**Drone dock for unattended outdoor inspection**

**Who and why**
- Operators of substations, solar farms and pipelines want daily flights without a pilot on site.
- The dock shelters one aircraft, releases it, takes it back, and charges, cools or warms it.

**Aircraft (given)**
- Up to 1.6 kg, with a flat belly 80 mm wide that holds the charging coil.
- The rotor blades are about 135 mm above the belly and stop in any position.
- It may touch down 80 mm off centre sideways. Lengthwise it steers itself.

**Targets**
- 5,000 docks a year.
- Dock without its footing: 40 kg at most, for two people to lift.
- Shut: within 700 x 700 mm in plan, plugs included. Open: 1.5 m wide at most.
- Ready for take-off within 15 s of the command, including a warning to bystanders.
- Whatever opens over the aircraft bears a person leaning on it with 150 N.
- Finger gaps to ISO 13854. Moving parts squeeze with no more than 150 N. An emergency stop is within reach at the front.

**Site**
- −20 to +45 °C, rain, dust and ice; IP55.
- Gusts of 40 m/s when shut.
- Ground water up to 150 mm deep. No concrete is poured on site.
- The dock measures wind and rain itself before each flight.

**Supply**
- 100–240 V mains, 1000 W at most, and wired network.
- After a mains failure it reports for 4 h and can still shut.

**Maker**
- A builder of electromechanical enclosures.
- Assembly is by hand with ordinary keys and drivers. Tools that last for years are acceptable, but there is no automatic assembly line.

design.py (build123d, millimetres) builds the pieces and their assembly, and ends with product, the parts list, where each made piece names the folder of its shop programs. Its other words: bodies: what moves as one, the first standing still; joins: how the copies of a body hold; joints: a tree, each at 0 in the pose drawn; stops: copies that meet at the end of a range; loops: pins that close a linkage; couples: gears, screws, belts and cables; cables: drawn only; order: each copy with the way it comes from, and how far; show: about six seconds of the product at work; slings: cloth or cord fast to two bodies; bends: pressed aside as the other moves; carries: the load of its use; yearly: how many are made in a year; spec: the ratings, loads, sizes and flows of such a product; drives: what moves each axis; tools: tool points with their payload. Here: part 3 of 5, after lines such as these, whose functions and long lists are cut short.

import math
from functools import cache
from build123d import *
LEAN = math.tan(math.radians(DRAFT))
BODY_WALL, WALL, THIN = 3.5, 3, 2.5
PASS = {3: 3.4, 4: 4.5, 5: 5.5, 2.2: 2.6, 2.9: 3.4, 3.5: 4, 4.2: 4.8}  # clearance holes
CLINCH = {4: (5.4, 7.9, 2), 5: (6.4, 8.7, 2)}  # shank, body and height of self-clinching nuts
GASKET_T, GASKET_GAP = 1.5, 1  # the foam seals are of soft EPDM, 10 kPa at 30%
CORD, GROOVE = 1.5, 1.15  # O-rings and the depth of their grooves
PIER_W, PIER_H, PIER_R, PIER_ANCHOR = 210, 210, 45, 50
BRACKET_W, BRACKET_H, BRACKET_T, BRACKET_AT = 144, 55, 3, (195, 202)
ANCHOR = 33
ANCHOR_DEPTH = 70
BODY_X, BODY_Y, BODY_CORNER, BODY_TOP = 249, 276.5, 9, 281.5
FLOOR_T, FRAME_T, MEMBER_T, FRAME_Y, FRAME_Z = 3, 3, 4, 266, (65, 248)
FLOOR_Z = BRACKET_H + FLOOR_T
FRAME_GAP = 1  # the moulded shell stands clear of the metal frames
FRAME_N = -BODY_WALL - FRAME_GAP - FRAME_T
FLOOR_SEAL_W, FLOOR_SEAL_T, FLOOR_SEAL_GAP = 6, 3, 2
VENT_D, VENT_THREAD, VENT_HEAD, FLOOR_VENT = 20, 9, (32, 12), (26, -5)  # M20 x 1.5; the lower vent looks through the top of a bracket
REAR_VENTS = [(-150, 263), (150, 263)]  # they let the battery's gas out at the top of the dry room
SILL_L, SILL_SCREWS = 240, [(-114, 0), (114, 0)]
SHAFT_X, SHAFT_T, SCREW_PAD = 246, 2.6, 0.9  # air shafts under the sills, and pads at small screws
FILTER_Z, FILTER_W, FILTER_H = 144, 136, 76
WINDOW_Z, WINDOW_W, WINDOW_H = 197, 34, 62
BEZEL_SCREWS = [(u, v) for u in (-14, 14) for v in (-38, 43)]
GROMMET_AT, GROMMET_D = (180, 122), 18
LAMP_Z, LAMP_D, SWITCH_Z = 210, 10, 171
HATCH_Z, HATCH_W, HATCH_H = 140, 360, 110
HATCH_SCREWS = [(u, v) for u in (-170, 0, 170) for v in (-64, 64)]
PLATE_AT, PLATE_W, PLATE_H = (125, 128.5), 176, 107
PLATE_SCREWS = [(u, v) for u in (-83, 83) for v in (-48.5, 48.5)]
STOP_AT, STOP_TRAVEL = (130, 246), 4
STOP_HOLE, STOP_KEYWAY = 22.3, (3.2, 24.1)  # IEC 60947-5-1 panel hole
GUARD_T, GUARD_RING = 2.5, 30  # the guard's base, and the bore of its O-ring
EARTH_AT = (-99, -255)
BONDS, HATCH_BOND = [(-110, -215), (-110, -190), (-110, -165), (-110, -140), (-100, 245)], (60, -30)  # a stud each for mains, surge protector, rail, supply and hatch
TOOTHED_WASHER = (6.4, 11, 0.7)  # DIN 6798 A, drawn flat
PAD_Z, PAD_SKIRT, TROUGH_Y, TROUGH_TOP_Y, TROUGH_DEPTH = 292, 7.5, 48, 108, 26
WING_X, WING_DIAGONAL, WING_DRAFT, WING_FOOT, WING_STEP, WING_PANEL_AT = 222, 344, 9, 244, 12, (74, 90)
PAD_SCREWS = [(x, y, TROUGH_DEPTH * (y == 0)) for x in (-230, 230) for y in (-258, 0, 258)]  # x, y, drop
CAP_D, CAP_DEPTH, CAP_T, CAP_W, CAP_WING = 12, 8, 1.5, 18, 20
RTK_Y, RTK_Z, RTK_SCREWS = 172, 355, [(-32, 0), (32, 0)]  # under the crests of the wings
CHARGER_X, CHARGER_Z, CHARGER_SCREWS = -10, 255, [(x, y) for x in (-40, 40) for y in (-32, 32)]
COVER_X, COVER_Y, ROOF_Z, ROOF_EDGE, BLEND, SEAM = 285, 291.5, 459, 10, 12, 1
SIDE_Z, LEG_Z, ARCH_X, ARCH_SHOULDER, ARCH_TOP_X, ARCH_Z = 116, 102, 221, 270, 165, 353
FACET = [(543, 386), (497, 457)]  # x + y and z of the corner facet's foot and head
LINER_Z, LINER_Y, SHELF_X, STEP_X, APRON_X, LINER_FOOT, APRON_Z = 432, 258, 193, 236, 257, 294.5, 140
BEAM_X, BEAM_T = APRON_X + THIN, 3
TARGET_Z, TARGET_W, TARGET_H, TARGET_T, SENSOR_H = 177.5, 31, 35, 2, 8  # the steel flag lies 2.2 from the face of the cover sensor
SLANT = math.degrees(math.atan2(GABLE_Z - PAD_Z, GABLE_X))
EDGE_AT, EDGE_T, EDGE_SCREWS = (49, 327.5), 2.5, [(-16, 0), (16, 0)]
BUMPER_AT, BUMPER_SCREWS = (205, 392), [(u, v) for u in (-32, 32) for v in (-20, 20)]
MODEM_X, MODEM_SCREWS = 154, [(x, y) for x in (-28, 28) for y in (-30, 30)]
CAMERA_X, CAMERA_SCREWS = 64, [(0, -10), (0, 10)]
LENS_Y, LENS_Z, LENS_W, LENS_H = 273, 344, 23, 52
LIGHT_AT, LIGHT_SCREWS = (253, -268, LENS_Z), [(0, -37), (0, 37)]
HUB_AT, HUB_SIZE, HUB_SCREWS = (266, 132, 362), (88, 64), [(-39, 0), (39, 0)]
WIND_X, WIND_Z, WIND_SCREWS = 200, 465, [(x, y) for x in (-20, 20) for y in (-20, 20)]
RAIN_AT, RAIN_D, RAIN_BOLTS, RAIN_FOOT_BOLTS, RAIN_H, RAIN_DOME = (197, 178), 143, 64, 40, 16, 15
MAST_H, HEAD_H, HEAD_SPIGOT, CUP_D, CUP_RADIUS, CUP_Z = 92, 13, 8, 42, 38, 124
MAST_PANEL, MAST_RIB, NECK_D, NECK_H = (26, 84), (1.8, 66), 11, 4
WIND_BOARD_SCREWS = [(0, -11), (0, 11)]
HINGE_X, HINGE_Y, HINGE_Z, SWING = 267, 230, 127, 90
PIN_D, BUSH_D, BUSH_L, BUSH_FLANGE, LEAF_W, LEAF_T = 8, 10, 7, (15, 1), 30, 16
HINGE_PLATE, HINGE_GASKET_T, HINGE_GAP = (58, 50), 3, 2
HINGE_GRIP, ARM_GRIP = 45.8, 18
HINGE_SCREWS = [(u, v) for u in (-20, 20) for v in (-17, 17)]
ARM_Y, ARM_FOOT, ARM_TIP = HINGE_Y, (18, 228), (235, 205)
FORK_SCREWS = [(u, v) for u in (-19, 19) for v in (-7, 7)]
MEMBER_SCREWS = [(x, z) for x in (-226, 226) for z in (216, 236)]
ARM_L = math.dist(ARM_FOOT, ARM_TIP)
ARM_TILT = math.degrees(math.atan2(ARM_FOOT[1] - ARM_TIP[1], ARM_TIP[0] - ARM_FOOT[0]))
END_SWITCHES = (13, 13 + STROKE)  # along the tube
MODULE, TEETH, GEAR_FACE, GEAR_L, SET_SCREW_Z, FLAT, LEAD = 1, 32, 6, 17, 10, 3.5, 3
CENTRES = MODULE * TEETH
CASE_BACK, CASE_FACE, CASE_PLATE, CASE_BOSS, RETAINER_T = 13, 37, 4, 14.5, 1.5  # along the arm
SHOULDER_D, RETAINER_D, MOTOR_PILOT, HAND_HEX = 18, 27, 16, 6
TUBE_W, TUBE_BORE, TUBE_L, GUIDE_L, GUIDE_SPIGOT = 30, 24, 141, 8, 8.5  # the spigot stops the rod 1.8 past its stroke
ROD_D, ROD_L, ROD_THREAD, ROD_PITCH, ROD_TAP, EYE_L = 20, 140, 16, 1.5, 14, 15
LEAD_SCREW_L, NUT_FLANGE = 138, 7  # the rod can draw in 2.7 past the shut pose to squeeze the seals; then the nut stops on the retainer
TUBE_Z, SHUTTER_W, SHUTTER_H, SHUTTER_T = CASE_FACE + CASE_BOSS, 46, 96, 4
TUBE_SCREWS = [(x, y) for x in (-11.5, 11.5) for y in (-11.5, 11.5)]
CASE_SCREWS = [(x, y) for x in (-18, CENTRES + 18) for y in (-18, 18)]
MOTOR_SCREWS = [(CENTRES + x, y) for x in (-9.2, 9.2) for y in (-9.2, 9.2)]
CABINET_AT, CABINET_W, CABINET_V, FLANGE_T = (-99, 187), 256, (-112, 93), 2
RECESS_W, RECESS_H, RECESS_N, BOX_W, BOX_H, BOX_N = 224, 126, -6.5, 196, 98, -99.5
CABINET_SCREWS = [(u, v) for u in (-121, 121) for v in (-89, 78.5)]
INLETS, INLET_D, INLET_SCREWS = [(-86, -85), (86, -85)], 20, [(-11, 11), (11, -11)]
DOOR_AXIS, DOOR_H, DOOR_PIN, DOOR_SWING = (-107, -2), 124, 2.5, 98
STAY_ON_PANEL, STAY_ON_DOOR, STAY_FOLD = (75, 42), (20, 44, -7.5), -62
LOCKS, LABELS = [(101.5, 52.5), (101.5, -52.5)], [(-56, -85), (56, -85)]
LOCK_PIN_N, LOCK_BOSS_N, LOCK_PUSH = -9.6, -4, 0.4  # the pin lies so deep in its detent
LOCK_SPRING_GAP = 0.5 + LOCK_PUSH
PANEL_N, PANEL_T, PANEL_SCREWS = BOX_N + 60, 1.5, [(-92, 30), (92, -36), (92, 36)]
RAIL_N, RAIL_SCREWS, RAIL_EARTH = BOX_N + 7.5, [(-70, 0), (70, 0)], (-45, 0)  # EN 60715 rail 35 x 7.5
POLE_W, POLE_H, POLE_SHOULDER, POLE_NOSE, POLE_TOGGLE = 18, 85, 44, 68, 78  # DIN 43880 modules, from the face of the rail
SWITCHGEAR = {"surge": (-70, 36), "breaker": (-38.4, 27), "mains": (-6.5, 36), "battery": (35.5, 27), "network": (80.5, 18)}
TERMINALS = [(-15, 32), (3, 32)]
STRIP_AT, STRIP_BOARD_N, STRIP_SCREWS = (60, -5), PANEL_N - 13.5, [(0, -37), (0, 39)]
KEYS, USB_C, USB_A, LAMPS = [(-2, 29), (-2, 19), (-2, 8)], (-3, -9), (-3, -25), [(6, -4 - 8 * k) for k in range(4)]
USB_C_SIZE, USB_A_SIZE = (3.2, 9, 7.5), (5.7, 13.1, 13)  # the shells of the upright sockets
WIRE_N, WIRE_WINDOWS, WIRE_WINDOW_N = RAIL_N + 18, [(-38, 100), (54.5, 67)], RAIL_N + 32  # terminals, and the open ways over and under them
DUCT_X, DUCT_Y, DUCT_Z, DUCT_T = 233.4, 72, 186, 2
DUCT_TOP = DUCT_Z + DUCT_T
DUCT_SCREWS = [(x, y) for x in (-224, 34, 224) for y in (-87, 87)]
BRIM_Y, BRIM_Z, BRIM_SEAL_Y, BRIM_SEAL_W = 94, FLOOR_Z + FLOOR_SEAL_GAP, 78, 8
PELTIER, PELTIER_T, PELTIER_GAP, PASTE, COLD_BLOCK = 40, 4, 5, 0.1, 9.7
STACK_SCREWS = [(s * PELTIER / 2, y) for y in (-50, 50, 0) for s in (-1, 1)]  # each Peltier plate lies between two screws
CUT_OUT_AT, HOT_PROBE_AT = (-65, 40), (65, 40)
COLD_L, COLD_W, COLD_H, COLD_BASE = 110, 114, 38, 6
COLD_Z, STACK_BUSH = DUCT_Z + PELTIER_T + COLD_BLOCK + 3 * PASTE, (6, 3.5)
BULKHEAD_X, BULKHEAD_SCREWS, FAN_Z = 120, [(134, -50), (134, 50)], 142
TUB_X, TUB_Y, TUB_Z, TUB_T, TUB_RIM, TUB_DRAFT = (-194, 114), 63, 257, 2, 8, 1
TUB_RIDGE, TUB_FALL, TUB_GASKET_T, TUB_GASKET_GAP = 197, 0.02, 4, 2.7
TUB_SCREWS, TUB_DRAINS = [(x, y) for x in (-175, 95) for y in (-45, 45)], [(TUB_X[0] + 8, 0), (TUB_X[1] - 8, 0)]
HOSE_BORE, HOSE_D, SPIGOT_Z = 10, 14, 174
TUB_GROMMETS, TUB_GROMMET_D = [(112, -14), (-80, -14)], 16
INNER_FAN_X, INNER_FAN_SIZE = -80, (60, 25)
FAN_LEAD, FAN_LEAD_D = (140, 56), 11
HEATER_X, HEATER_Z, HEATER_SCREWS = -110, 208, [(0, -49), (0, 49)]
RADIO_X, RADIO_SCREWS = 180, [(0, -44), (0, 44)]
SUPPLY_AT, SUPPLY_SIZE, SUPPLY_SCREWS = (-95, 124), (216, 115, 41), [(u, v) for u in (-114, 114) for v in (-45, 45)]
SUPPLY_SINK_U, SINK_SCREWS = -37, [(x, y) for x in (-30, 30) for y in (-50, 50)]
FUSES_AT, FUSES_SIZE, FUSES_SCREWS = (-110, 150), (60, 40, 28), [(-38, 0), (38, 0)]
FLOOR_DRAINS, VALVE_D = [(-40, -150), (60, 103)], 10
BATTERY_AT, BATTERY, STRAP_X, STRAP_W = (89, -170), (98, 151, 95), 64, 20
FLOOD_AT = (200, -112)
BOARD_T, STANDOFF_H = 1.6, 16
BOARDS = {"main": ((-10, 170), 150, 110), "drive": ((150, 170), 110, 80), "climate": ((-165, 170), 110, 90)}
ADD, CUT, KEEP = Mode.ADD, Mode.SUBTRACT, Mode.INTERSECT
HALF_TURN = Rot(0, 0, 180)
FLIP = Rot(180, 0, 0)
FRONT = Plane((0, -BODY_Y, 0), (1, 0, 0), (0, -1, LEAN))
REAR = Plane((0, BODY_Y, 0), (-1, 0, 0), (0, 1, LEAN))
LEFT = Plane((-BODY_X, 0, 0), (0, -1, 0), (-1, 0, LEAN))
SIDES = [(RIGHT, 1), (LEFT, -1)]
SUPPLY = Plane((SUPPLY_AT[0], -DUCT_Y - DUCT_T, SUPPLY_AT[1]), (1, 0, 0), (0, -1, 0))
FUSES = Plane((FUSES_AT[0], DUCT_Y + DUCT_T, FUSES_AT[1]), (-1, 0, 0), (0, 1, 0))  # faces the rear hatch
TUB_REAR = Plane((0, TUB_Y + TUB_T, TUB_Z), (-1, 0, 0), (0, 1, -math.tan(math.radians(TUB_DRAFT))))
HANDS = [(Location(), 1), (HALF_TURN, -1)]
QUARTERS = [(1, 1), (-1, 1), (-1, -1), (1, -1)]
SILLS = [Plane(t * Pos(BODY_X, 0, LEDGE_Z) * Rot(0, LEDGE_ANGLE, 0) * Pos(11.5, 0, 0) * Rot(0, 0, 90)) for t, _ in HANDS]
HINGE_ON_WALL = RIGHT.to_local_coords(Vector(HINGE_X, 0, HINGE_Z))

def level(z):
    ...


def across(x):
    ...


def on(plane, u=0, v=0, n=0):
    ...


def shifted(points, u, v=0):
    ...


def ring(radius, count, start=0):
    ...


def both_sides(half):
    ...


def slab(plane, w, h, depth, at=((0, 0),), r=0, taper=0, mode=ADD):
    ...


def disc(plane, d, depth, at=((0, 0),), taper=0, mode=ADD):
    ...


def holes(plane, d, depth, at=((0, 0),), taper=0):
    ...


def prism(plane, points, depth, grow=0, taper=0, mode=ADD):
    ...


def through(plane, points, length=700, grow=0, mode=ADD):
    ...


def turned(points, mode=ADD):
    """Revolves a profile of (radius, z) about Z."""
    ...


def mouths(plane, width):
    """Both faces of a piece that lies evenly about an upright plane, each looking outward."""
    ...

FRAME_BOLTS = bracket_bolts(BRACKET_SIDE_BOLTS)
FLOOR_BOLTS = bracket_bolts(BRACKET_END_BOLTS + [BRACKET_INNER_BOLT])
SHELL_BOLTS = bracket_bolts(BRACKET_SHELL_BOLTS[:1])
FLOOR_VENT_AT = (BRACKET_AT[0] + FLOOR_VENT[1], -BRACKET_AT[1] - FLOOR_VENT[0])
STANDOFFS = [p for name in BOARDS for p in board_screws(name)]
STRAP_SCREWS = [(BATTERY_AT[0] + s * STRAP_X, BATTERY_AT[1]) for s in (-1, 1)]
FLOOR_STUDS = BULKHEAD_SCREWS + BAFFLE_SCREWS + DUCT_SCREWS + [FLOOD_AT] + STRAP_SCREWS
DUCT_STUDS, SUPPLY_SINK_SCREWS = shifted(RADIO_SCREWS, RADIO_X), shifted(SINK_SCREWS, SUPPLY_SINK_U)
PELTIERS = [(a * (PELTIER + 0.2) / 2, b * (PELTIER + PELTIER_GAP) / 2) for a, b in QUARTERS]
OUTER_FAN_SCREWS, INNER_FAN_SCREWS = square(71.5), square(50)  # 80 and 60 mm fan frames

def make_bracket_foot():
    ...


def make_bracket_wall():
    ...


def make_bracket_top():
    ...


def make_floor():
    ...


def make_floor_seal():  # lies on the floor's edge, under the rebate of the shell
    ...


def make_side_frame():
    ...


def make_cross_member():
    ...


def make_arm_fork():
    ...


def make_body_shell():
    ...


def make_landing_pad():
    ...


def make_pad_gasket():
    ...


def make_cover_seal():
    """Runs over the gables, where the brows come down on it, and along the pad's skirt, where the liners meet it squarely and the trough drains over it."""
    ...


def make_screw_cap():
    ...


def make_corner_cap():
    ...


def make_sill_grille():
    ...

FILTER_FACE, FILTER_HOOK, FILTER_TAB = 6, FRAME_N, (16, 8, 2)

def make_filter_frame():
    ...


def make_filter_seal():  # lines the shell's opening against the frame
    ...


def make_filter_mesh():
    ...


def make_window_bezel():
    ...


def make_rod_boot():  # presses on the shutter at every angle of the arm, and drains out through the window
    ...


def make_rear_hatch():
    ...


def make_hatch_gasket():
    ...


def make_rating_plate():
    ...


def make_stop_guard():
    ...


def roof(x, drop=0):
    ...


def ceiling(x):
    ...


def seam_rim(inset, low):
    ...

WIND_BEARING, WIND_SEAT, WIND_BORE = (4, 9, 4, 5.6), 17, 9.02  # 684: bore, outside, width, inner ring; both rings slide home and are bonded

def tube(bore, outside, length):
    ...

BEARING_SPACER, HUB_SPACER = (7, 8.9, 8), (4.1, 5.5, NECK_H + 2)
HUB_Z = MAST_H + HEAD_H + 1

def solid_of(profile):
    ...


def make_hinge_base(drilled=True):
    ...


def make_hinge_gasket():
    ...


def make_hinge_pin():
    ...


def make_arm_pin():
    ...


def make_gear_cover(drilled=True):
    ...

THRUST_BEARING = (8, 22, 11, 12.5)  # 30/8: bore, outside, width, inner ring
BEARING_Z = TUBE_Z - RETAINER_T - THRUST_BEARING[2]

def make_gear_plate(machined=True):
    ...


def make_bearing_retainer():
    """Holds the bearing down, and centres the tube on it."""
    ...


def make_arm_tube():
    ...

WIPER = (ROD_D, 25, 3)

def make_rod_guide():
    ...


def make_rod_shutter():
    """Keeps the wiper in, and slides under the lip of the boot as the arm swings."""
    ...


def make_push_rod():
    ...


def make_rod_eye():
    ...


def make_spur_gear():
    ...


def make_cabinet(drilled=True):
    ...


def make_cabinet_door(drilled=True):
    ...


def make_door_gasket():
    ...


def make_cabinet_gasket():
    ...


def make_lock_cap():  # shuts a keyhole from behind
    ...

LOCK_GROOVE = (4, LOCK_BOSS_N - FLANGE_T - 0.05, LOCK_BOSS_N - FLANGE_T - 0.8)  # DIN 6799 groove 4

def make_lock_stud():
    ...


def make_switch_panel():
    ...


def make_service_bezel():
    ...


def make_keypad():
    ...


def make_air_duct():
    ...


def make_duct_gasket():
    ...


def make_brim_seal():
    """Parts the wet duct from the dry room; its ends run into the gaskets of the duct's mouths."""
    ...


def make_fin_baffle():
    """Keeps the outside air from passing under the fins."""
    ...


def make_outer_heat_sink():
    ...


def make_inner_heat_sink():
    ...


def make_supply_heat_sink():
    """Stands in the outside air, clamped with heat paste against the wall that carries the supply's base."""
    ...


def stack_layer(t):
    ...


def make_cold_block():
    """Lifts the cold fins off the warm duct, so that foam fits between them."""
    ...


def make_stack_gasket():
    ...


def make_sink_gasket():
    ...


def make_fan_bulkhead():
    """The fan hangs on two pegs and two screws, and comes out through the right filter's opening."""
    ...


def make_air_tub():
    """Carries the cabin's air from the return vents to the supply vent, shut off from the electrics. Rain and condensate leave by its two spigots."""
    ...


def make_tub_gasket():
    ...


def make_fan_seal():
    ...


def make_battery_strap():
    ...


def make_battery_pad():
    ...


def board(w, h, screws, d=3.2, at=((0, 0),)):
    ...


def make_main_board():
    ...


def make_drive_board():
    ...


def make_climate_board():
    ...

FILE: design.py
def make_light_board():
    return board(18, 84, LIGHT_SCREWS)


def make_service_board():
    with BuildPart() as p:
        add(board(21, 84, STRIP_SCREWS, 2.4, [(0, 1)]))
        slab(on(Plane.XY, *USB_A), 2.3, 1.3, BOARD_T, [(1.3, v) for v in (-6.6, 6.6)], r=0.6, mode=CUT)  # for the lugs of the USB A socket
        slab(on(Plane.XY, *USB_A), 1.3, 2.3, BOARD_T, [(-2.9, 0)], r=0.6, mode=CUT)
    return p.part


def make_wind_board():
    with BuildPart() as p:
        disc(Plane.XY, 31, BOARD_T)
        holes(Plane.XY, 3.2, BOARD_T, WIND_BOARD_SCREWS)
    return p.part


# ---------------------------------------------------------------- bought parts

def hexagon(plane, flats, depth, mode=ADD):
    prism(plane, ring(flats / math.sqrt(3), 6), depth, mode=mode)


def shank(d, length):
    return [(0, -length), (0.38 * d, -length), (d / 2, 0.12 * d - length), (d / 2, 0)]


@cache
def make_button_screw(d, length):
    with BuildPart() as p:
        turned(shank(d, length) + [(0.95 * d, 0), (0.95 * d, 0.2 * d, 0.2 * d), (0.4 * d, 0.55 * d), (0, 0.55 * d)])
        hexagon(level(0.55 * d), (d + 1) / 2, -0.35 * d, CUT)
    return p.part


@cache
def make_cap_screw(d, length):
    r = {3: 2.75, 4: 3.5}[d]
    with BuildPart() as p:
        turned(shank(d, length) + [(r, 0), (r, 0.9 * d), (0.9 * r, d), (0, d)])
        hexagon(level(d), d / 2 + 1, -0.55 * d, CUT)
    return p.part


@cache
def make_tapping_screw(d, length):
    with BuildPart() as p:
        turned([(0, -length), (0.1 * d, -length), (d / 2, 0.8 * d - length), (d / 2, 0), (0.95 * d, 0), (0.95 * d, 0.48 * d), (0.62 * d, 0.83 * d), (0, 0.83 * d)])
        for w, h in ((0.9 * d, 0.2 * d), (0.2 * d, 0.9 * d)):
            slab(level(0.83 * d), w, h, -0.45 * d, mode=CUT)
    return p.part


@cache
def make_set_screw():
    with BuildPart() as p:
        turned(shank(4, 5) + [(0, 0)])
        hexagon(Plane.XY, 2, -2, CUT)
    return p.part


@cache
def make_nut(d, flats, height):
    with BuildPart() as p:
        hexagon(Plane.XY, flats, height)
        holes(Plane.XY, d, height)
    return p.part


@cache
def make_flanged(bore, body, depth, flange, height):
    """A clinch nut, insert, lamp or socket: the flange stands on z = 0, the body goes into the hole."""
    with BuildPart() as p:
        turned([(bore / 2, -depth), (body / 2, -depth), (body / 2, 0), (flange / 2, 0), (flange / 2, height), (bore / 2, height)])
    return p.part


def make_clinch_nut(d):
    return make_flanged(d, CLINCH[d][0], 0.9, *CLINCH[d][1:])


make_sleeve = cache(tube)


def make_insert(d, length):
    return tube(d, d + 1, -length)


def make_dowel(d, length):
    return solid_of([(0.4 * d, 0), (d / 2, 0.1 * d), (d / 2, length - 0.1 * d), (0.4 * d, length)])


def make_usb(w, h, height, r, depth):
    with BuildPart() as p:
        slab(Plane.XY, w, h, height, r=r)
        slab(level(height), w - 0.6, h - 0.6, -depth, r=r - 0.3, mode=CUT)
        slab(level(height - depth), 0.25 * w, h - 2.3, depth - 1.5)
    return p.part


@cache
def make_clip(groove=7, outside=14, t=0.9):
    with BuildPart() as p:
        add(tube(groove, outside, t))
        slab(Plane.XY, 8, 0.83 * groove, t, [(4, 0)], mode=CUT)
    return p.part


@cache
def make_block(w, h, height, r=1.5):
    with BuildPart() as p:
        slab(Plane.XY, w, h, height, r=r)
    return p.part


def make_wind_spacer():
    with BuildPart() as p:
        hexagon(Plane.XY, 5, -8)
        disc(Plane.XY, 3, 5)
        holes(level(-8), 3, 6)
    return p.part


def make_gear_motor():
    places = shifted(MOTOR_SCREWS, -CENTRES)
    with BuildPart() as p:
        turned([(4.05, 8), (4.05, -1.5), (7.98, -1.5), (7.98, 0), (16, 0), (16, 38), (15.5, 38), (15.5, 98), (14, 98), (14, 110), (0, 110), (0, 8)])
        holes(Plane.XY, 3, 7, places)
    return p.part


def shaft_flat(z, length):
    slab(level(z), 2, 10, length, [(FLAT + 1, 0)], mode=CUT)


def make_motor_shaft():
    """From the rear hatch a ratchet on the hexagon winds the cover open or shut, in 39 turns."""
    with BuildPart() as p:
        add(solid_of([(3.5, -29), (4, -28.5), (4, 8)]))
        shaft_flat(-19, 14)
        hexagon(level(-29), HAND_HEX, -9)
    return p.part


def make_lead_screw():
    with BuildPart() as p:
        add(solid_of([(3.4, -33), (4, -32.4), (4, 0), (6, 0), (6, LEAD_SCREW_L - 1), (5, LEAD_SCREW_L)]))
        shaft_flat(-23, 10)
    return p.part


def make_lead_nut():
    with BuildPart() as p:
        turned([(6.05, -NUT_FLANGE), (TUBE_BORE / 2 - 0.2, -NUT_FLANGE), (TUBE_BORE / 2 - 0.2, 0), (ROD_THREAD / 2, 0), (ROD_THREAD / 2, 11.5), (6.05, 11.5)])
    return p.part


def make_fan(size, depth, screws, hole):
    with BuildPart() as p:
        slab(Plane.XY, size, size, depth, r=4)
        holes(Plane.XY, size - 4, depth)
        disc(level(1), 0.42 * size, depth - 2)
        with Locations((0, 0, depth / 2)):
            with PolarLocations(0.335 * size, 7):
                Box(0.295 * size, 0.2 * size, 1, rotation=(50, 0, 0))
        holes(Plane.XY, hole, depth, screws)
    return p.part


def make_eared(w, h, height, screws, hole, t=1.5):
    """A closed unit on a base plate with ears for its screws."""
    with BuildPart() as p:
        slab(Plane.XY, w, h, height, r=2)
        slab(Plane.XY, max(2 * abs(u) for u, _ in screws) + 12, max(2 * abs(v) for _, v in screws) + 12, t, r=3)
        holes(Plane.XY, hole, t, screws)
    return p.part


def make_heater():
    with BuildPart() as p:
        add(make_eared(24, 84, 38, HEATER_SCREWS, PASS[3]))
        slab(across(-12), 6, 26, 24, [(8 * k, 20) for k in range(-4, 5)], mode=CUT)
    return p.part


def make_charger():
    with BuildPart() as p:
        add(make_eared(66, 72, 9, CHARGER_SCREWS, PASS[3.5]))
        slab(Plane.XY, 66, 1.2, -13, [(0, 5.5 * k) for k in range(-6, 7)])
    return p.part


def make_power_supply():
    with BuildPart() as p:
        add(make_eared(*SUPPLY_SIZE, SUPPLY_SCREWS, PASS[3]))
        holes(Plane.XY, PASS[4], SUPPLY_SIZE[2], SUPPLY_SINK_SCREWS)
    return p.part


def make_drain_hose():
    """The duckbill under the floor has the hose's whole height of water to open it."""
    length = DUCT_Z - BRACKET_H
    with BuildPart() as p:
        turned([(HOSE_BORE / 2, 0), (HOSE_D / 2, 0), (HOSE_D / 2, -length), (2, -length - 8), (0.5, -length - 8), (HOSE_BORE / 2, -length)])
    return p.part


def make_pier():
    with BuildPart() as p:
        slab(Plane.XY, PIER_W, PIER_W, -PIER_H, r=PIER_R)
        holes(Plane.XY, 10, -ANCHOR_DEPTH - 5, [(PIER_ANCHOR, PIER_ANCHOR)])  # drilled on site
    return p.part


def make_anchor():
    sleeve = [(5.04, z - ANCHOR_DEPTH) for z in (1, 25)]  # as its cone has spread it
    return solid_of([(4, -ANCHOR_DEPTH), *sleeve, (5, 26 - ANCHOR_DEPTH), (5, 19), (4, 20)])


def make_stud(d, length):
    return solid_of([(d / 2, 0), (d / 2, length - 0.12 * d), (0.38 * d, length)])


def make_o_ring(bore):
    with BuildPart() as p:
        Torus((bore + CORD) / 2, CORD / 2)
    return p.part


def make_drain_valve(grip):
    r = VALVE_D / 2
    with BuildPart() as p:
        turned([(3, 0.5), (r + 2, 0.5), (r + 2, 0), (r, 0), (r, -grip), (r + 0.8, -grip), (2, -grip - 6), (0, -grip - 6), (0, -grip - 5), (3, -grip)])
    return p.part


def make_vent():
    d, height = VENT_HEAD
    with BuildPart() as p:
        turned([(7, -VENT_THREAD), (VENT_D / 2, -VENT_THREAD), (VENT_D / 2, 0), (d / 2, 0), (d / 2, height, 2), (0, height), (0, height - 3), (7, height - 3)])
        disc(Plane.XY, VENT_D, 2)  # the porous PTFE filter behind the louvres passes gas and keeps water and dust out
        for turn in (0, 60, 120):
            slab(level(3).rotated((0, 0, turn)), d, 5, height - 6, mode=CUT)
    return p.part


def make_seam_heater():  # on the back of the rim that carries the seam seal
    with BuildPart() as p:
        prism(Plane.XY, seam_rim(WALL + 5, ARCH_Z + 9) + both_sides([(COVER_Y - 20, ARCH_Z + 9), (COVER_Y - 20, ROOF_Z - 20)])[::-1], 1)
    return p.part


def make_harness_clip():
    with BuildPart() as p:
        slab(Plane.XY, 18, 12, 16, r=1)
        holes(Plane.XZ.offset(-6), 10.4, 12, [(0, 8.5)])
    return p.part


def make_door_stay():
    (a, b), (u, v, n) = STAY_ON_PANEL, STAY_ON_DOOR
    with BuildPart() as p:
        with BuildLine() as line:
            FilletPolyline((a, b, PANEL_N), (a, b, -20), (STAY_FOLD, b, -20), (STAY_FOLD, v - 10, n), (u, v - 10, n), (u, v + 1.4, n), radius=4)
        with BuildSketch(on(level(PANEL_N), a, b)):
            Circle(1)
        sweep(path=line.wire())
        disc(level(PANEL_N), 5, -3, [STAY_ON_PANEL])  # stopper knots
        disc(Plane.XZ.offset(-v - 1.4), 5, -2.5, [(u, n)])
    return p.part


BATTERY_TABS = [(-30, 62), (30, 62)]


def make_battery():
    with BuildPart() as p:
        slab(Plane.XY, *BATTERY)
        fillet(p.edges().filter_by(Axis.Y), 2)
        slab(level(BATTERY[2]), 6.3, 0.8, 6, BATTERY_TABS)  # Faston 250
    return p.part


def make_flood_sensor():
    with BuildPart() as p:
        slab(Plane.XY, 36, 16, 2, [(10, 0)], r=3)
        slab(Plane.XY, 20, 16, 14, [(18, 0)], r=3)
        holes(Plane.XY, PASS[4], 2)
    return p.part


def make_cover_switch():
    with BuildPart() as p:
        slab(Plane.XY, 52, 28, 1.5, [(0, -30)], r=3)
        slab(Plane.XY, 13, 20, SENSOR_H, [(0, SWITCH_Z - WINDOW_Z)], r=2)
        holes(Plane.XY, PASS[3], 1.5, BEZEL_SCREWS[::2])
    return p.part


HARNESS = [(6, -2, 0), (1.5, 3, -2.5), (1.5, 3, 2.5)]  # size and place of each cable in its grommet
TUB_LEADS = [(5, -2.5, 0), (3, 3, 2), (2, 3, -2.5)]


def make_grommet(hole, grip, cables, nose=2.5):
    r = hole / 2
    with BuildPart() as p:
        turned([(0, 2), (r + 3, 2, 1), (r + 3, 0), (r, 0), (r, -grip), (r + 1.5, -grip), (r - 0.5, -grip - nose), (0, -grip - nose)])
        for d, *at in cables:
            holes(level(2), d + 0.2, -grip - nose - 2, [at])
    return p.part


def make_inside_camera():
    with BuildPart() as p:
        slab(Plane.XY, 44, 32, 12, r=6, taper=12)
        disc(level(12), 14, 3, [(-8, 0)])
        disc(level(12), 9, 1, [(10, 0)])
        holes(Plane.XY, 3, 7, CAMERA_SCREWS)
    return p.part


def make_rail():
    with BuildPart() as p:
        through(Plane.YZ, both_sides([(13.5, 0), (13.5, 6.5), (17.5, 6.5), (17.5, 7.5), (12.5, 7.5), (12.5, 1)]), 180)
        holes(Plane.XY, PASS[4], 1, RAIL_SCREWS + [RAIL_EARTH])
    return p.part


def make_switchgear(name, toggle=False, height=POLE_H):
    """A DIN 43880 module; z = 0 is the face of the rail, which its foot hooks behind."""
    width, face = SWITCHGEAR[name][1] - 0.2, level(POLE_NOSE)
    with BuildPart() as p:
        through(Plane.YZ, both_sides([(17.5, 0), (17.5, -1), (17, -1), (17.8, -3), (height / 2, -3), (height / 2, POLE_SHOULDER), (22.4, POLE_SHOULDER), (22.4, POLE_NOSE)]), width)
        for end in mouths(Plane.XZ, height):  # terminals, or the ports of the network protector
            slab(end, width - 6, 8.2, -8, [(0, WIRE_N - RAIL_N)], mode=CUT)
        if width > POLE_W:  # the seam between the poles, and their flag windows
            slab(face, 0.5, 45, -0.5, [(width / 2 - POLE_W, 0)], mode=CUT)
            slab(face, *((7, 3.5) if toggle else (13, 5)), -0.6, [(width / 2 - POLE_W * (k + 0.5), 8 if toggle else 15) for k in range(round(width) // POLE_W)], mode=CUT)
        else:  # a lamp and a screw
            disc(face, 3.5, 0.6, [(0, 9)])
            disc(face, 5.5, 1.5, [(0, -15)], 20)
        if toggle:
            slab(face, width - 6, 16, -3, [(0, -7)], mode=CUT)
            slab(face.offset(-3), width - 8, 6, POLE_TOGGLE - POLE_NOSE + 3, [(0, -4)], r=1)
    return p.part


def make_inlet():
    with BuildPart() as p:
        slab(Plane.XY, 29, 29, 3, r=3)
        disc(level(-24), INLET_D, 38)
        slab(level(4), 5, 36, 1.5, [(0, -26)])  # tether and dust cap
        disc(level(4), 23, 9, [(0, -50)])
        holes(level(13), 19, -7, [(0, -50)])
        holes(level(14), 16, -11)
        holes(Plane.XY, PASS[3], 3, INLET_SCREWS)
        slab(Plane.XY, 15, 8, 3, [(0, 14)], r=2)  # the latch and its thumb key
        slab(level(3), 11, 5, 9, [(0, 12)], r=1.5)
    return p.part


def make_plug():
    with BuildPart() as p:
        add(solid_of([(7.5, -10), (8, -9.5), (8, 0), (13, 0), (13, 14), (11, 16), (11, 38), (9.5, 42)]))
        hexagon(level(27), 23, 9)
    return p.part


def make_stop_switch():
    with BuildPart() as p:
        turned([(0, -42), (11, -42), (11, 0), (14.5, 0), (14.5, 10), (8.1, 10), (8.1, -5), (0, -5)])
        slab(Plane.XY, STOP_KEYWAY[0] - 0.3, 3, 0.5 - GUARD_T - BODY_WALL, [(0, 11)])  # the key against turning
        holes(level(10), 2, -8, ring(14.8, 16))
    return p.part


def make_stop_mushroom():
    return solid_of([(8, 0), (8, 10 + STOP_TRAVEL), (20, 10 + STOP_TRAVEL), (20, 24, 3), (8, 27)])


def make_earth_lug(d):
    with BuildPart() as p:
        slab(Plane.XY, 12, 28, 1, [(0, -8)], r=5)
        slab(Plane.XY, 7, 10, 6, [(0, -16)], r=1)
        holes(Plane.XY, d + 0.4, 1)
    return p.part


# ---------------------------------------------------------------- places

def spots(places, points=((0, 0),), n=0, turn=Location()):
    """A location at each point of each plane or place, n along its normal."""
    return [getattr(p, "location", p) * Pos(u, v, n) * turn for p in (places if isinstance(places, list) else [places]) for u, v in points]


def inward(x, y=0, z=0):
    """On the right and on the left cover: a plane that faces the dock's middle, with v upward."""
    return [Plane((hand * x, y, z), (0, -hand, 0), (-hand, 0, 0)) for _, hand in HANDS]


DOCK = Location()
TO_REAR, TO_FRONT, OPEN_UP = Rot(-90, 0, 0), Rot(0, 0, 180) * Rot(-90, 0, 0), Rot(0, 0, -90)
BRACKETS = [Pos(a * BRACKET_AT[0], b * BRACKET_AT[1]) * Rot(0, 0, 90 * k) for k, (a, b) in enumerate(QUARTERS)]
ANCHORS = spots(BRACKETS, [(ANCHOR, ANCHOR)])
PIERS = spots(ANCHORS, [(-PIER_ANCHOR, -PIER_ANCHOR)])
HINGES = [on(wall, s * HINGE_Y, HINGE_ON_WALL.Y) for wall, _ in SIDES for s in (-1, 1)]
LEAVES = [t * Pos(HINGE_X, s * HINGE_Y, HINGE_Z) for t, _ in HANDS for s in (-1, 1)]

HINGE_PINS = [t * Pos(HINGE_X, s * (HINGE_Y - HINGE_GRIP / 2 + 0.1), HINGE_Z) * way for t, _ in HANDS for s, way in ((-1, TO_FRONT), (1, TO_REAR))]
WINDOWS = [on(wall, hand * ARM_Y, WINDOW_Z) for wall, hand in SIDES]
COVER_SWITCHES = [on(wall, -hand * ARM_Y, WINDOW_Z) for wall, hand in SIDES]
GROMMETS = [on(wall, hand * GROMMET_AT[0], GROMMET_AT[1]).location * t for (wall, hand), (t, _) in zip(SIDES, HANDS)]
FILTERS = [on(wall, 0, FILTER_Z) for wall, _ in SIDES]
ARMS = [Pos(hand * ARM_FOOT[0], ARM_Y, ARM_FOOT[1]) * t * Rot(0, 90 + ARM_TILT, 0) for t, hand in HANDS]
SCREW_SHAFTS, MOTOR_SHAFTS = spots(ARMS, turn=Rot(0, 0, 90)), spots(ARMS, [(CENTRES, 0)], turn=Rot(0, 0, 90 + 180 / TEETH))
GEARS = spots([SCREW_SHAFTS[0], MOTOR_SHAFTS[0], SCREW_SHAFTS[1], MOTOR_SHAFTS[1]], n=BEARING_Z - GEAR_L)
ARM_PINS = [Pos(hand * x, ARM_Y - ARM_GRIP / 2, z) * TO_REAR for x, z in (ARM_FOOT, ARM_TIP) for _, hand in HANDS]
CLEVISES, TARGETS = inward(BEAM_X, ARM_Y, ARM_TIP[1]), inward(BEAM_X, -ARM_Y, TARGET_Z)
MEMBER = Plane((0, FRAME_Y, 0), (-1, 0, 0), (0, 1, 0))
CABINET, HATCH, STOP, PLATE = on(FRONT, *CABINET_AT, GASKET_GAP), on(REAR, 0, HATCH_Z, GASKET_GAP), on(FRONT, *STOP_AT), on(FRONT, *PLATE_AT, SCREW_PAD)
EARTHS = [Pos(*EARTH_AT, FLOOR_Z) * FLIP, *[Pos(*bond, BRACKET_H) * Rot(0, 0, turn) for bond, turn in zip(BONDS, (-90, -90, -90, 90, 90))], *spots(HATCH, [HATCH_BOND], 2, FLIP)]
EARTH_SEATS = spots(EARTHS[:-1], n=FLOOR_T) + spots(EARTHS[-1], n=2)
EARTH_LUGS = spots(EARTH_SEATS, n=TOOTHED_WASHER[2])
VENTS = [Pos(*FLOOR_VENT_AT, BRACKET_H) * FLIP, *spots(REAR, REAR_VENTS)]
RAIL_LUG = spots(CABINET, [RAIL_EARTH], BOX_N - 3.2, FLIP * HALF_TURN)[0]
DUCT_SEATS = spots(DOCK, DUCT_STUDS, DUCT_TOP) + spots(SUPPLY, SUPPLY_SCREWS) + spots(FUSES, FUSES_SCREWS)
STRIP = on(CABINET, *STRIP_AT)
PAD_SEATS = [Pos(x, y, -drop) for x, y, drop in PAD_SCREWS]
OUTER_FAN = on(across(BULKHEAD_X + DUCT_T), 0, FAN_Z)
INNER_FAN = on(across(INNER_FAN_X - INNER_FAN_SIZE[1] / 2), 0, TUB_RIDGE + INNER_FAN_SIZE[0] / 2)
HEATER = Pos(HEATER_X, 0, HEATER_Z)
PROBES = [spots(TUB_REAR, [(150, -16.5)], -TUB_T, FLIP)[0], on(across(COLD_L / 2), 30, COLD_Z + COLD_BASE / 2).location, Pos(*HOT_PROBE_AT, DUCT_Z) * Rot(0, 0, 90),
          on(across(BATTERY_AT[0] + BATTERY[0] / 2), BATTERY_AT[1] + 45, FLOOR_Z + 60).location * Rot(0, 0, 90)]  # return air, cold sink, hot sink, battery
CORNERS = [Pos(a * PAD_SCREWS[-1][0], b * PAD_SCREWS[-1][1]) * Rot(0, 0, 90 * k) for k, (a, b) in enumerate(QUARTERS)]
BROWS = [t * Plane((0, -LINER_Y - THIN, 0), (1, LEAN, 0), (LEAN, -1, 0)).location for t, _ in HANDS]
MIRRORED_BROWS = [t * Plane((0, -LINER_Y - THIN, 0), (1, -LEAN, 0), (-LEAN, -1, 0)).location for t, _ in HANDS[::-1]]
ALL_BROWS = [(b, s) for pair in zip(BROWS, MIRRORED_BROWS) for b, s in zip(pair, (1, -1))]
EDGES = [b * Pos(s * EDGE_AT[0], EDGE_AT[1], -THIN - EDGE_T) * Rot(0, 0, -s * SLANT) for b, s in ALL_BROWS]
WING_PANELS = [on(Plane((a * WING_DIAGONAL / 2, b * WING_DIAGONAL / 2, WING_FOOT), (-b, a, 0), (a, b, math.sqrt(2) * math.tan(math.radians(WING_DRAFT)))), a * b * WING_PANEL_AT[0], WING_PANEL_AT[1]) for a, b in QUARTERS]
BUMPERS = spots(inward(SHELF_X), [(s * BUMPER_AT[0], BUMPER_AT[1]) for s in (-1, 1)])
LENSES = [Plane((hand * (FACET[0][0] - LENS_Y), -LENS_Y, LENS_Z), (0, 1, 0), (hand, 0, 0)) for _, hand in HANDS]
LIGHTS = [Plane((hand * (LIGHT_AT[0] - BOARD_T), *LIGHT_AT[1:]), (0, hand, 0), (hand, 0, 0)) for _, hand in HANDS]
HUBS = inward(*HUB_AT)
COVER_WALLS = inward(COVER_X - WALL)
ANTENNAS, AIR_SENSOR = [(-128, 422), (128, 422)], (-166, 166)
RTKS = [Pos(0, s * RTK_Y, RTK_Z) for s in (-1, 1)]  # on the fixed pad, facing the zenith
MODEM, CAMERA = [Plane((x, 0, ceiling(x)), (1, 0, -LEAN), (-LEAN, 0, -1)) for x in (MODEM_X, CAMERA_X)]
WIND = Pos(-WIND_X, 0, WIND_Z)
WIND_ROTOR = WIND * Rot(0, 0, 90)
WIND_BEARINGS = [WIND * Pos(0, 0, z) for z in (MAST_H + HEAD_H - WIND_SEAT, HUB_Z + NECK_H - HUB_SPACER[2] - WIND_BEARING[2])]
WIND_BOARD = WIND * Pos(0, 0, MAST_H - HEAD_SPIGOT - 8 - BOARD_T)
RAIN = Plane((-RAIN_AT[0], RAIN_AT[1], roof(RAIN_AT[0])), (1, 0, LEAN), (-LEAN, 0, 1))

if __name__ == "__main__":
    def at(places, piece):
        return [place * piece for place in places]

    def module(name):
        return on(CABINET, SWITCHGEAR[name][0], 0, RAIL_N).location

    button, cap_screw, tapping = make_button_screw, make_cap_screw, make_tapping_screw
    assembly = Compound(children=[
        *at(PIERS, make_pier()),  # Pier
        *at(ANCHORS, make_anchor()),  # Anchor stud
        *at(spots(ANCHORS, n=BRACKET_T), make_sleeve(10.5, 20, 2)),  # Anchor washer
        *at(spots(ANCHORS, n=BRACKET_T + 2), make_sleeve(10.5, 20, 0.5)),  # Spring washer
        *at(spots(ANCHORS, n=BRACKET_T + 2.5), make_nut(10, 16, 8.4)),  # Anchor nut
        *at(BRACKETS, make_bracket_foot()),  # Bracket foot
        *at(spots(BRACKETS, n=BRACKET_T), make_bracket_wall()),  # Bracket wall
        *at(spots(BRACKETS, n=BRACKET_H - BRACKET_T), make_bracket_top()),  # Bracket top
        *at(spots(DOCK, FLOOR_BOLTS, BRACKET_H - BRACKET_T, FLIP), button(5, 10)),  # Bracket screw
        *at(spots(DOCK, FRAME_BOLTS, BRACKET_H - BRACKET_T, FLIP), button(5, 12)),  # Frame screw
        Pos(0, 0, BRACKET_H) * make_floor(),  # Floor-1
        Pos(0, 0, FLOOR_Z) * make_floor_seal(),  # Floor seal-1
        *at(spots(DOCK, FLOOR_STUDS, BRACKET_H), make_stud(4, 16)),  # Floor stud
        *at(spots(DOCK, FLOOR_DRAINS, FLOOR_Z), make_drain_valve(FLOOR_T)),  # Floor drain
        *at(spots(DOCK, FLOOR_BOLTS, FLOOR_Z), make_clinch_nut(5)),  # Floor nut
        *at(spots(DOCK, STANDOFFS, BRACKET_H), make_sleeve(3, 4.2, STANDOFF_H)),  # Board standoff
        *at(EARTHS, make_stud(6, 16)),  # Earth stud
        *at(EARTH_SEATS, make_sleeve(*TOOTHED_WASHER)),  # Earth toothed washer
        *at(EARTH_LUGS, make_earth_lug(6)),  # Earth lug
        *at(spots(EARTH_LUGS, n=1), make_sleeve(6.4, 12, 0.5)),  # Earth spring washer
        *at(spots(EARTH_LUGS, n=1.5), make_nut(6, 10, 5.2)),  # Earth nut
        *at(VENTS, make_vent()),  # Vent
        *at(spots(VENTS[0], n=-FLOOR_T, turn=FLIP) + spots(VENTS[1:], n=-BODY_WALL, turn=FLIP), make_nut(VENT_D, 26, 5)),  # Vent nut
        *at([t for t, _ in HANDS], make_side_frame()),  # Side frame
        *at(spots(DOCK, sorted(FRAME_BOLTS, reverse=True), FLOOR_Z + FRAME_T), make_clinch_nut(5)),  # Frame nut
        *at(spots(HINGES, HINGE_SCREWS, FRAME_N, FLIP), make_clinch_nut(5)),  # Hinge nut
        *at(spots(FILTERS, n=FRAME_N - 10), make_duct_gasket()),  # Duct gasket
        DOCK * make_cross_member(),  # Cross member-1
        *at(spots(MEMBER, MEMBER_SCREWS, -FRAME_T - MEMBER_T, FLIP), make_clinch_nut(5)),  # Member nut
        *at(spots(MEMBER, MEMBER_SCREWS), button(5, 10)),  # Member screw
        Pos(0, ARM_Y, ARM_FOOT[1]) * make_arm_fork(),  # Arm fork-1
        *at(spots(MEMBER, shifted(FORK_SCREWS, 0, ARM_FOOT[1]), -FRAME_T), button(5, 12)),  # Fork screw

        DOCK * make_air_duct(),  # Air duct-1
        *at([Pos(0, s * BRIM_SEAL_Y, FLOOR_Z) for s in (-1, 1)], make_brim_seal()),  # Brim seal
        *at(spots(DOCK, DUCT_SCREWS, FLOOR_Z), make_sleeve(4.3, 9, FLOOR_SEAL_GAP)),  # Brim spacer
        *at(spots(DUCT_SEATS, n=-DUCT_T), make_stud(3, 10)),  # Duct stud
        Pos(0, 0, FLOOR_Z) * make_fin_baffle(),  # Fin baffle-1
        Pos(*FAN_LEAD, DUCT_TOP) * make_grommet(FAN_LEAD_D, DUCT_T, [(3, 0, 0)]),  # Duct grommet-1
        DOCK * make_fan_bulkhead(),  # Fan bulkhead-1
        OUTER_FAN.location * make_fan(80, 38, OUTER_FAN_SCREWS, PASS[4]),  # Outer fan-1
        *at(spots(OUTER_FAN, OUTER_FAN_SCREWS[:2], 38), cap_screw(4, 45)),  # Outer fan screw
        *at(spots(OUTER_FAN, OUTER_FAN_SCREWS[:2], -DUCT_T, FLIP), make_clinch_nut(4)),  # Outer fan nut
        *at(spots(OUTER_FAN, OUTER_FAN_SCREWS[2:], -DUCT_T), make_stud(4, 12)),  # Outer fan peg
        Pos(0, 0, DUCT_Z) * FLIP * make_outer_heat_sink(),  # Outer heat sink-1
        *at([Pos(0, 0, z) for z in (DUCT_Z, DUCT_Z + PASTE + PELTIER_T, COLD_Z - PASTE)], stack_layer(PASTE)),  # Heat paste
        *at(spots(DOCK, PELTIERS, DUCT_Z + PASTE), make_block(PELTIER, PELTIER, PELTIER_T, 0)),  # Peltier plate
        Pos(0, 0, COLD_Z - PASTE - COLD_BLOCK) * make_cold_block(),  # Cold block-1
        Pos(*CUT_OUT_AT, DUCT_Z) * make_block(9, 20, 6),  # Thermal cut-out-1
        *at(PROBES, make_block(12, 5, 4)),  # Temperature probe
        Pos(0, 0, DUCT_TOP - 1.5) * make_stack_gasket(),  # Stack gasket-1
        DOCK * make_air_tub(),  # Air tub-1
        *at(spots(DOCK, TUB_SCREWS, DUCT_Z, FLIP), tapping(3.5, 9.5)),  # Tub screw
        *at(spots(DOCK, TUB_DRAINS, DUCT_Z), make_drain_hose()),  # Drain hose
        *at(spots(DOCK, TUB_DRAINS, SPIGOT_Z + 2), make_sleeve(HOSE_D - 0.4, HOSE_D + 1.2, 7)),  # Hose clip
        *at(spots(TUB_REAR, TUB_GROMMETS), make_grommet(TUB_GROMMET_D, TUB_T, TUB_LEADS)),  # Tub grommet
        Pos(0, 0, TUB_Z) * make_tub_gasket(),  # Tub gasket-1
        Pos(0, 0, COLD_Z - GASKET_GAP) * make_sink_gasket(),  # Sink gasket-1
        Pos(0, 0, COLD_Z) * make_inner_heat_sink(),  # Inner heat sink-1
        *at(spots(DOCK, STACK_SCREWS, COLD_Z + COLD_BASE), make_flanged(4.2, STACK_BUSH[0] - 0.1, 5, 7.6, STACK_BUSH[1])),  # Stack bush
        *at(spots(DOCK, STACK_SCREWS, COLD_Z + COLD_BASE + STACK_BUSH[1]), make_sleeve(4.2, 7.6, 0.5)),  # Stack spring washer
        *at(spots(DOCK, STACK_SCREWS, COLD_Z + COLD_BASE + STACK_BUSH[1] + 0.5), cap_screw(4, 30)),  # Stack screw
        INNER_FAN.location * make_fan(*INNER_FAN_SIZE, INNER_FAN_SCREWS, PASS[3]),  # Inner fan-1
        Pos(INNER_FAN_X, 0, TUB_Z) * make_fan_seal(),  # Fan seal-1
        HEATER * make_heater(),  # Return air heater-1
        *at(spots(HEATER, HEATER_SCREWS, 1.5), tapping(2.9, 9.5)),  # Heater screw
        Pos(RADIO_X, 0, DUCT_TOP) * make_eared(80, 72, 20, RADIO_SCREWS, PASS[3]),  # Radio module-1
        FUSES.location * make_eared(*FUSES_SIZE, FUSES_SCREWS, PASS[3]),  # Fuse block-1
        SUPPLY.location * make_power_supply(),  # Power supply-1
        on(SUPPLY, SUPPLY_SINK_U, 0, -DUCT_T).location * FLIP * make_supply_heat_sink(),  # Supply heat sink-1
        *at(spots(SUPPLY, SUPPLY_SINK_SCREWS, SUPPLY_SIZE[2]), cap_screw(4, 50)),  # Supply screw
        *at(spots(DUCT_SEATS, n=1.5), make_nut(3, 5.5, 4)),  # Duct lock nut
        *at([Pos(*q, (BRIM_Z if q in DUCT_SCREWS else FLOOR_Z) + DUCT_T) for q in FLOOR_STUDS[:-2]] + spots(DOCK, STRAP_SCREWS, FLOOR_Z + FLOOR_T), make_nut(4, 7, 5)),  # Floor lock nut
        Pos(*BATTERY_AT, FLOOR_Z) * make_battery(),  # Backup battery-1
        Pos(*BATTERY_AT, FLOOR_Z + BATTERY[2] - 1) * make_battery_pad(),  # Battery pad-1
        Pos(*BATTERY_AT, FLOOR_Z) * make_battery_strap(),  # Battery strap-1
        Pos(*FLOOD_AT, FLOOR_Z) * make_flood_sensor(),  # Flood sensor-1
        Pos(*BOARDS["main"][0], BRACKET_H + STANDOFF_H) * make_main_board(),  # Main board-1
        Pos(*BOARDS["drive"][0], BRACKET_H + STANDOFF_H) * make_drive_board(),  # Drive board-1
        Pos(*BOARDS["climate"][0], BRACKET_H + STANDOFF_H) * make_climate_board(),  # Climate board-1
        *at(spots(DOCK, STANDOFFS, BRACKET_H + STANDOFF_H + BOARD_T), button(3, 6)),  # Board screw

        *at(ARMS, make_gear_cover()),  # Gear cover
        *at(spots(ARMS, n=CASE_FACE), make_gear_plate()),  # Gear plate
        *at(spots(ARMS, CASE_SCREWS, CASE_FACE - 3, FLIP), cap_screw(3, 8)),  # Gear cover screw
        *at(spots(ARMS, n=BEARING_Z), make_sleeve(THRUST_BEARING[3] + 0.1, *THRUST_BEARING[1:3])),  # Screw bearing outer
        *at(spots(ARMS, n=BEARING_Z), make_sleeve(THRUST_BEARING[0], THRUST_BEARING[3], THRUST_BEARING[2])),  # Screw bearing inner
        *at(spots(ARMS, n=TUBE_Z - RETAINER_T), make_bearing_retainer()),  # Bearing retainer
        *at(spots(ARMS, n=TUBE_Z), make_arm_tube()),  # Arm tube
        *at(spots(ARMS, TUBE_SCREWS, CASE_FACE, FLIP), cap_screw(3, 20)),  # Tube screw
        *at(spots(ARMS, n=TUBE_Z + TUBE_L), make_rod_guide()),  # Rod guide
        *at(spots(ARMS, TUBE_SCREWS, TUBE_Z + TUBE_L + GUIDE_L + RETAINER_T), cap_screw(3, 16)),  # Guide screw
        *at(spots(ARMS, n=TUBE_Z + TUBE_L + GUIDE_L), make_rod_shutter()),  # Rod shutter
        *at(spots(ARMS, n=TUBE_Z + TUBE_L + GUIDE_L - WIPER[2]), make_sleeve(*WIPER)),  # Rod wiper
        *at([a * Pos(-TUBE_W / 2, 0, TUBE_Z + z) * Rot(0, -90, 0) for a in ARMS for z in END_SWITCHES], make_block(6, 20, 5)),  # End switch
        *at(spots(ARMS, [(CENTRES, 0)], CASE_FACE + CASE_PLATE), make_gear_motor()),  # Gear motor
        *at(spots(MOTOR_SHAFTS, n=CASE_FACE + CASE_PLATE), make_motor_shaft()),  # Motor shaft
        *at(spots(ARMS, MOTOR_SCREWS, CASE_FACE, FLIP), cap_screw(3, 8)),  # Motor screw
        *at(GEARS, make_spur_gear()),  # Spur gear
        *at(spots(GEARS, [(FLAT + 5, 0)], SET_SCREW_Z, Rot(0, 90, 0)), make_set_screw()),  # Set screw
        *at(spots(SCREW_SHAFTS, n=TUBE_Z - RETAINER_T), make_lead_screw()),  # Lead screw
        *at(spots(ARMS, n=BEARING_Z - GEAR_L - 4), make_nut(8, 13, 4)),  # Shaft nut
        *at(spots(ARMS, n=ARM_L - EYE_L - ROD_L), make_lead_nut()),  # Lead nut
        *at(spots(ARMS, n=ARM_L - EYE_L - ROD_L), make_push_rod()),  # Push rod
        *at(spots(ARMS, n=ARM_L - EYE_L - ROD_L), make_sleeve(ROD_D + 0.1, TUBE_BORE - 0.6, 3)),  # Rod magnet
        *at(spots(ARMS, n=ARM_L), make_rod_eye()),  # Rod eye
        *at([a * Pos(0, -BUSH_L / 2, z) * TO_REAR for z in (0, ARM_L) for a in ARMS], make_sleeve(PIN_D + 0.02, BUSH_D, BUSH_L)),  # Arm bush
        *at(ARM_PINS, make_arm_pin()),  # Arm pin
        *at(spots(ARM_PINS, n=ARM_GRIP + 0.025, turn=OPEN_UP), make_clip()),  # Arm clip

        DOCK * make_body_shell(),  # Body shell-1
        *at(spots(DOCK, SHELL_BOLTS, BRACKET_H - BRACKET_T, FLIP), make_sleeve(4.3, 12, 2)),  # Shell washer
        *at(spots(DOCK, SHELL_BOLTS, BRACKET_H - BRACKET_T - 2, FLIP), tapping(4.2, 19)),  # Shell screw
        *at(spots(WINDOWS, BEZEL_SCREWS, SCREW_PAD) + spots(COVER_SWITCHES, BEZEL_SCREWS[::2]), make_insert(3, 3)),  # Bezel insert
        *at(spots(spots(CABINET, INLETS), INLET_SCREWS, -BODY_WALL - GASKET_GAP, FLIP), make_flanged(3, 5, BODY_WALL + GASKET_GAP, 7, 1.5)),  # Inlet insert
        *at(spots(PAD_SEATS, n=BODY_TOP), make_insert(4, 8)),  # Pad insert
        *at(spots(spots(CABINET, CABINET_SCREWS) + spots(HATCH, HATCH_SCREWS), n=-BODY_WALL - GASKET_GAP, turn=FLIP), make_flanged(4, 6, BODY_WALL + GASKET_GAP, 9, 2)),  # Wall insert
        *at(spots(HINGES), make_hinge_gasket()),  # Hinge gasket
        *at(spots(HINGES, n=HINGE_GAP), make_hinge_base()),  # Hinge base
        *at(spots(HINGES, HINGE_SCREWS, HINGE_GAP + 3), button(5, 16)),  # Hinge screw
        *at(HINGE_PINS, make_hinge_pin()),  # Hinge pin
        *at(spots(HINGE_PINS, n=HINGE_GRIP + 0.025, turn=OPEN_UP), make_clip()),  # Hinge clip
        *at(spots(WINDOWS), make_rod_boot()),  # Rod boot
        *at(spots(WINDOWS, n=SCREW_PAD), make_window_bezel()),  # Window bezel
        *at(spots(COVER_SWITCHES), make_cover_switch()),  # Cover sensor
        *at(spots(WINDOWS, BEZEL_SCREWS, SCREW_PAD + 1.5) + spots(COVER_SWITCHES, BEZEL_SCREWS[::2], 1.5), button(3, 5)),  # Bezel screw
        *at(GROMMETS, make_grommet(GROMMET_D, BODY_WALL, HARNESS, FRAME_GAP + FRAME_T + 1)),  # Harness grommet
        on(LEFT, 0, LAMP_Z).location * make_flanged(0, LAMP_D, 14, 14, 2),  # Side lamp-1
        *at(spots(FILTERS, n=-BODY_WALL - FRAME_GAP), make_filter_seal()),  # Filter seal
        *at(spots(FILTERS), make_filter_frame()),  # Filter frame
        *at(spots(FILTERS, n=FILTER_FACE - 3), make_filter_mesh()),  # Filter mesh
        *at(spots(SILLS), make_sill_grille()),  # Sill grille
        *at(spots(SILLS, SILL_SCREWS, 1), tapping(2.2, 6.5)),  # Sill screw
        PLATE.location * make_rating_plate(),  # Rating plate-1
        *at(spots(PLATE, PLATE_SCREWS, 1), tapping(2.2, 6.5)),  # Plate screw
        STOP.location * make_stop_guard(),  # Stop guard-1
        STOP.location * Pos(0, 0, GROOVE / 2) * make_o_ring(GUARD_RING),  # Guard O-ring-1
        STOP.location * Pos(0, 0, GUARD_T) * make_stop_switch(),  # Stop switch-1
        STOP.location * Pos(0, 0, GUARD_T) * make_stop_mushroom(),  # Stop button-1
        STOP.location * Pos(0, 0, -BODY_WALL - 6) * make_nut(22, 28, 6),  # Stop nut-1
        on(HATCH, n=-GASKET_GAP).location * make_hatch_gasket(),  # Hatch gasket-1
        HATCH.location * make_rear_hatch(),  # Rear hatch-1
        *at(spots(HATCH, HATCH_SCREWS, 2), button(4, 8)),  # Hatch screw

        CABINET.location * make_cabinet(),  # Cabinet-1
        on(CABINET, n=-GASKET_GAP).location * make_cabinet_gasket(),  # Cabinet gasket-1
        *at(spots(CABINET, [(u + 2.6, v + math.copysign(2.6, v)) for u, v in LOCKS], RECESS_N - THIN, FLIP), make_lock_cap()),  # Lock cap
        *at(spots(CABINET, CABINET_SCREWS, FLANGE_T), button(4, 8)),  # Cabinet screw
        on(CABINET, n=BOX_N).location * make_rail(),  # DIN rail-1
        *at(spots(CABINET, RAIL_SCREWS + [RAIL_EARTH], BOX_N + 1), button(4, 10)),  # Rail screw
        RAIL_LUG * make_earth_lug(4),  # Rail lug-1
        RAIL_LUG * Pos(0, 0, 1) * make_sleeve(4.3, 9, 0.5),  # Rail spring washer-1
        *at(spots(CABINET, RAIL_SCREWS, BOX_N - THIN, FLIP) + spots(RAIL_LUG, n=-3.2) + spots(RAIL_LUG, n=1.5), make_nut(4, 7, 3.2)),  # Rail nut
        module("surge") * make_switchgear("surge"),  # Surge protector-1
        module("breaker") * make_switchgear("breaker", True),  # Surge breaker-1
        module("mains") * make_switchgear("mains", True),  # Mains switch-1
        module("battery") * make_switchgear("battery", True),  # Battery switch-1
        module("network") * make_switchgear("network", height=64),  # Network protector-1
        *at(spots(CABINET, PANEL_SCREWS, BOX_N), make_nut(3, 5, PANEL_N - BOX_N)),  # Panel spacer
        *at(spots(CABINET, PANEL_SCREWS, BOX_N - THIN, FLIP) + spots(CABINET, PANEL_SCREWS, PANEL_N + PANEL_T), button(3, 8)),  # Panel screw
        on(CABINET, n=PANEL_N).location * make_switch_panel(),  # Switch panel-1
        *at(spots(CABINET, TERMINALS, PANEL_N + PANEL_T), make_flanged(2, 6, 6, 8.5, 2)),  # Test terminal
        *at(spots(CABINET, TERMINALS, PANEL_N, FLIP), make_nut(6, 8, 2)),  # Terminal nut
        on(STRIP, n=PANEL_N + PANEL_T).location * make_service_bezel(),  # Service bezel-1
        on(STRIP, n=PANEL_N + PANEL_T).location * make_keypad(),  # Keypad-1
        *at(spots(STRIP, LAMPS, STRIP_BOARD_N + 4), solid_of([(1.45, 0), (1.45, 10.5), (1.54, 11), (1.54, 13), (1.9, 13), (1.9, 13.4)])),  # Light pipe
        on(STRIP, n=STRIP_BOARD_N).location * make_service_board(),  # Service board-1
        on(STRIP, *USB_C, STRIP_BOARD_N + BOARD_T).location * make_usb(*USB_C_SIZE, 1.4, 6.2),  # USB C socket-1
        on(STRIP, *USB_A, STRIP_BOARD_N + BOARD_T).location * make_usb(*USB_A_SIZE, 0.6, 8.9),  # USB A socket-1
        *at(spots(STRIP, STRIP_SCREWS, STRIP_BOARD_N, FLIP), tapping(2.2, 6.5)),  # Service screw
        on(CABINET, n=RECESS_N).location * make_door_gasket(),  # Door gasket-1
        CABINET.location * make_cabinet_door(),  # Cabinet door-1
        CABINET.location * make_door_stay(),  # Door stay-1
        *at([on(CABINET, DOOR_AXIS[0], s * (DOOR_H / 2 - 6.6), DOOR_AXIS[1]).location * way for s, way in ((1, TO_REAR), (-1, TO_FRONT))], make_dowel(DOOR_PIN, 10)),  # Door pin
        *at(spots(CABINET, LOCKS, FLANGE_T), make_lock_stud()),  # Lock stud
        *at(spots(CABINET, LOCKS, FLANGE_T - LOCK_SPRING_GAP), make_sleeve(5.3, 10, 0.5)),  # Lock spring
        *at(spots(CABINET, LOCKS, FLANGE_T + LOCK_GROOVE[2] + 0.025), make_clip(LOCK_GROOVE[0], 9, 0.7)),  # Lock clip
        *at([on(CABINET, *lock, LOCK_PIN_N).location * way * Pos(0, 0, -2.5) for lock, way in zip(LOCKS, (TO_REAR, TO_FRONT))], make_dowel(2, 10)),  # Lock pin
        on(CABINET, *INLETS[0], FLANGE_T).location * make_inlet(),  # Mains inlet-1
        on(CABINET, *INLETS[1], FLANGE_T).location * make_inlet(),  # Network inlet-1
        *at(spots(spots(CABINET, INLETS), INLET_SCREWS, FLANGE_T + 3), button(3, 10)),  # Inlet screw
        on(CABINET, *INLETS[0], FLANGE_T + 14).location * make_plug(),  # Mains plug-1
        on(CABINET, *INLETS[1], FLANGE_T + 14).location * make_plug(),  # Network plug-1

        DOCK * make_pad_gasket(),  # Pad gasket-1
        DOCK * make_landing_pad(),  # Landing pad-1
        DOCK * make_cover_seal(),  # Cover seal-1
        *at(spots(PAD_SEATS, n=PAD_Z - CAP_DEPTH), button(4, 10)),  # Pad screw

        *at(spots(PAD_SEATS[1::3], n=PAD_Z), make_screw_cap()),  # Screw cap
        *at(spots(CORNERS, n=PAD_Z), make_corner_cap()),  # Corner cap
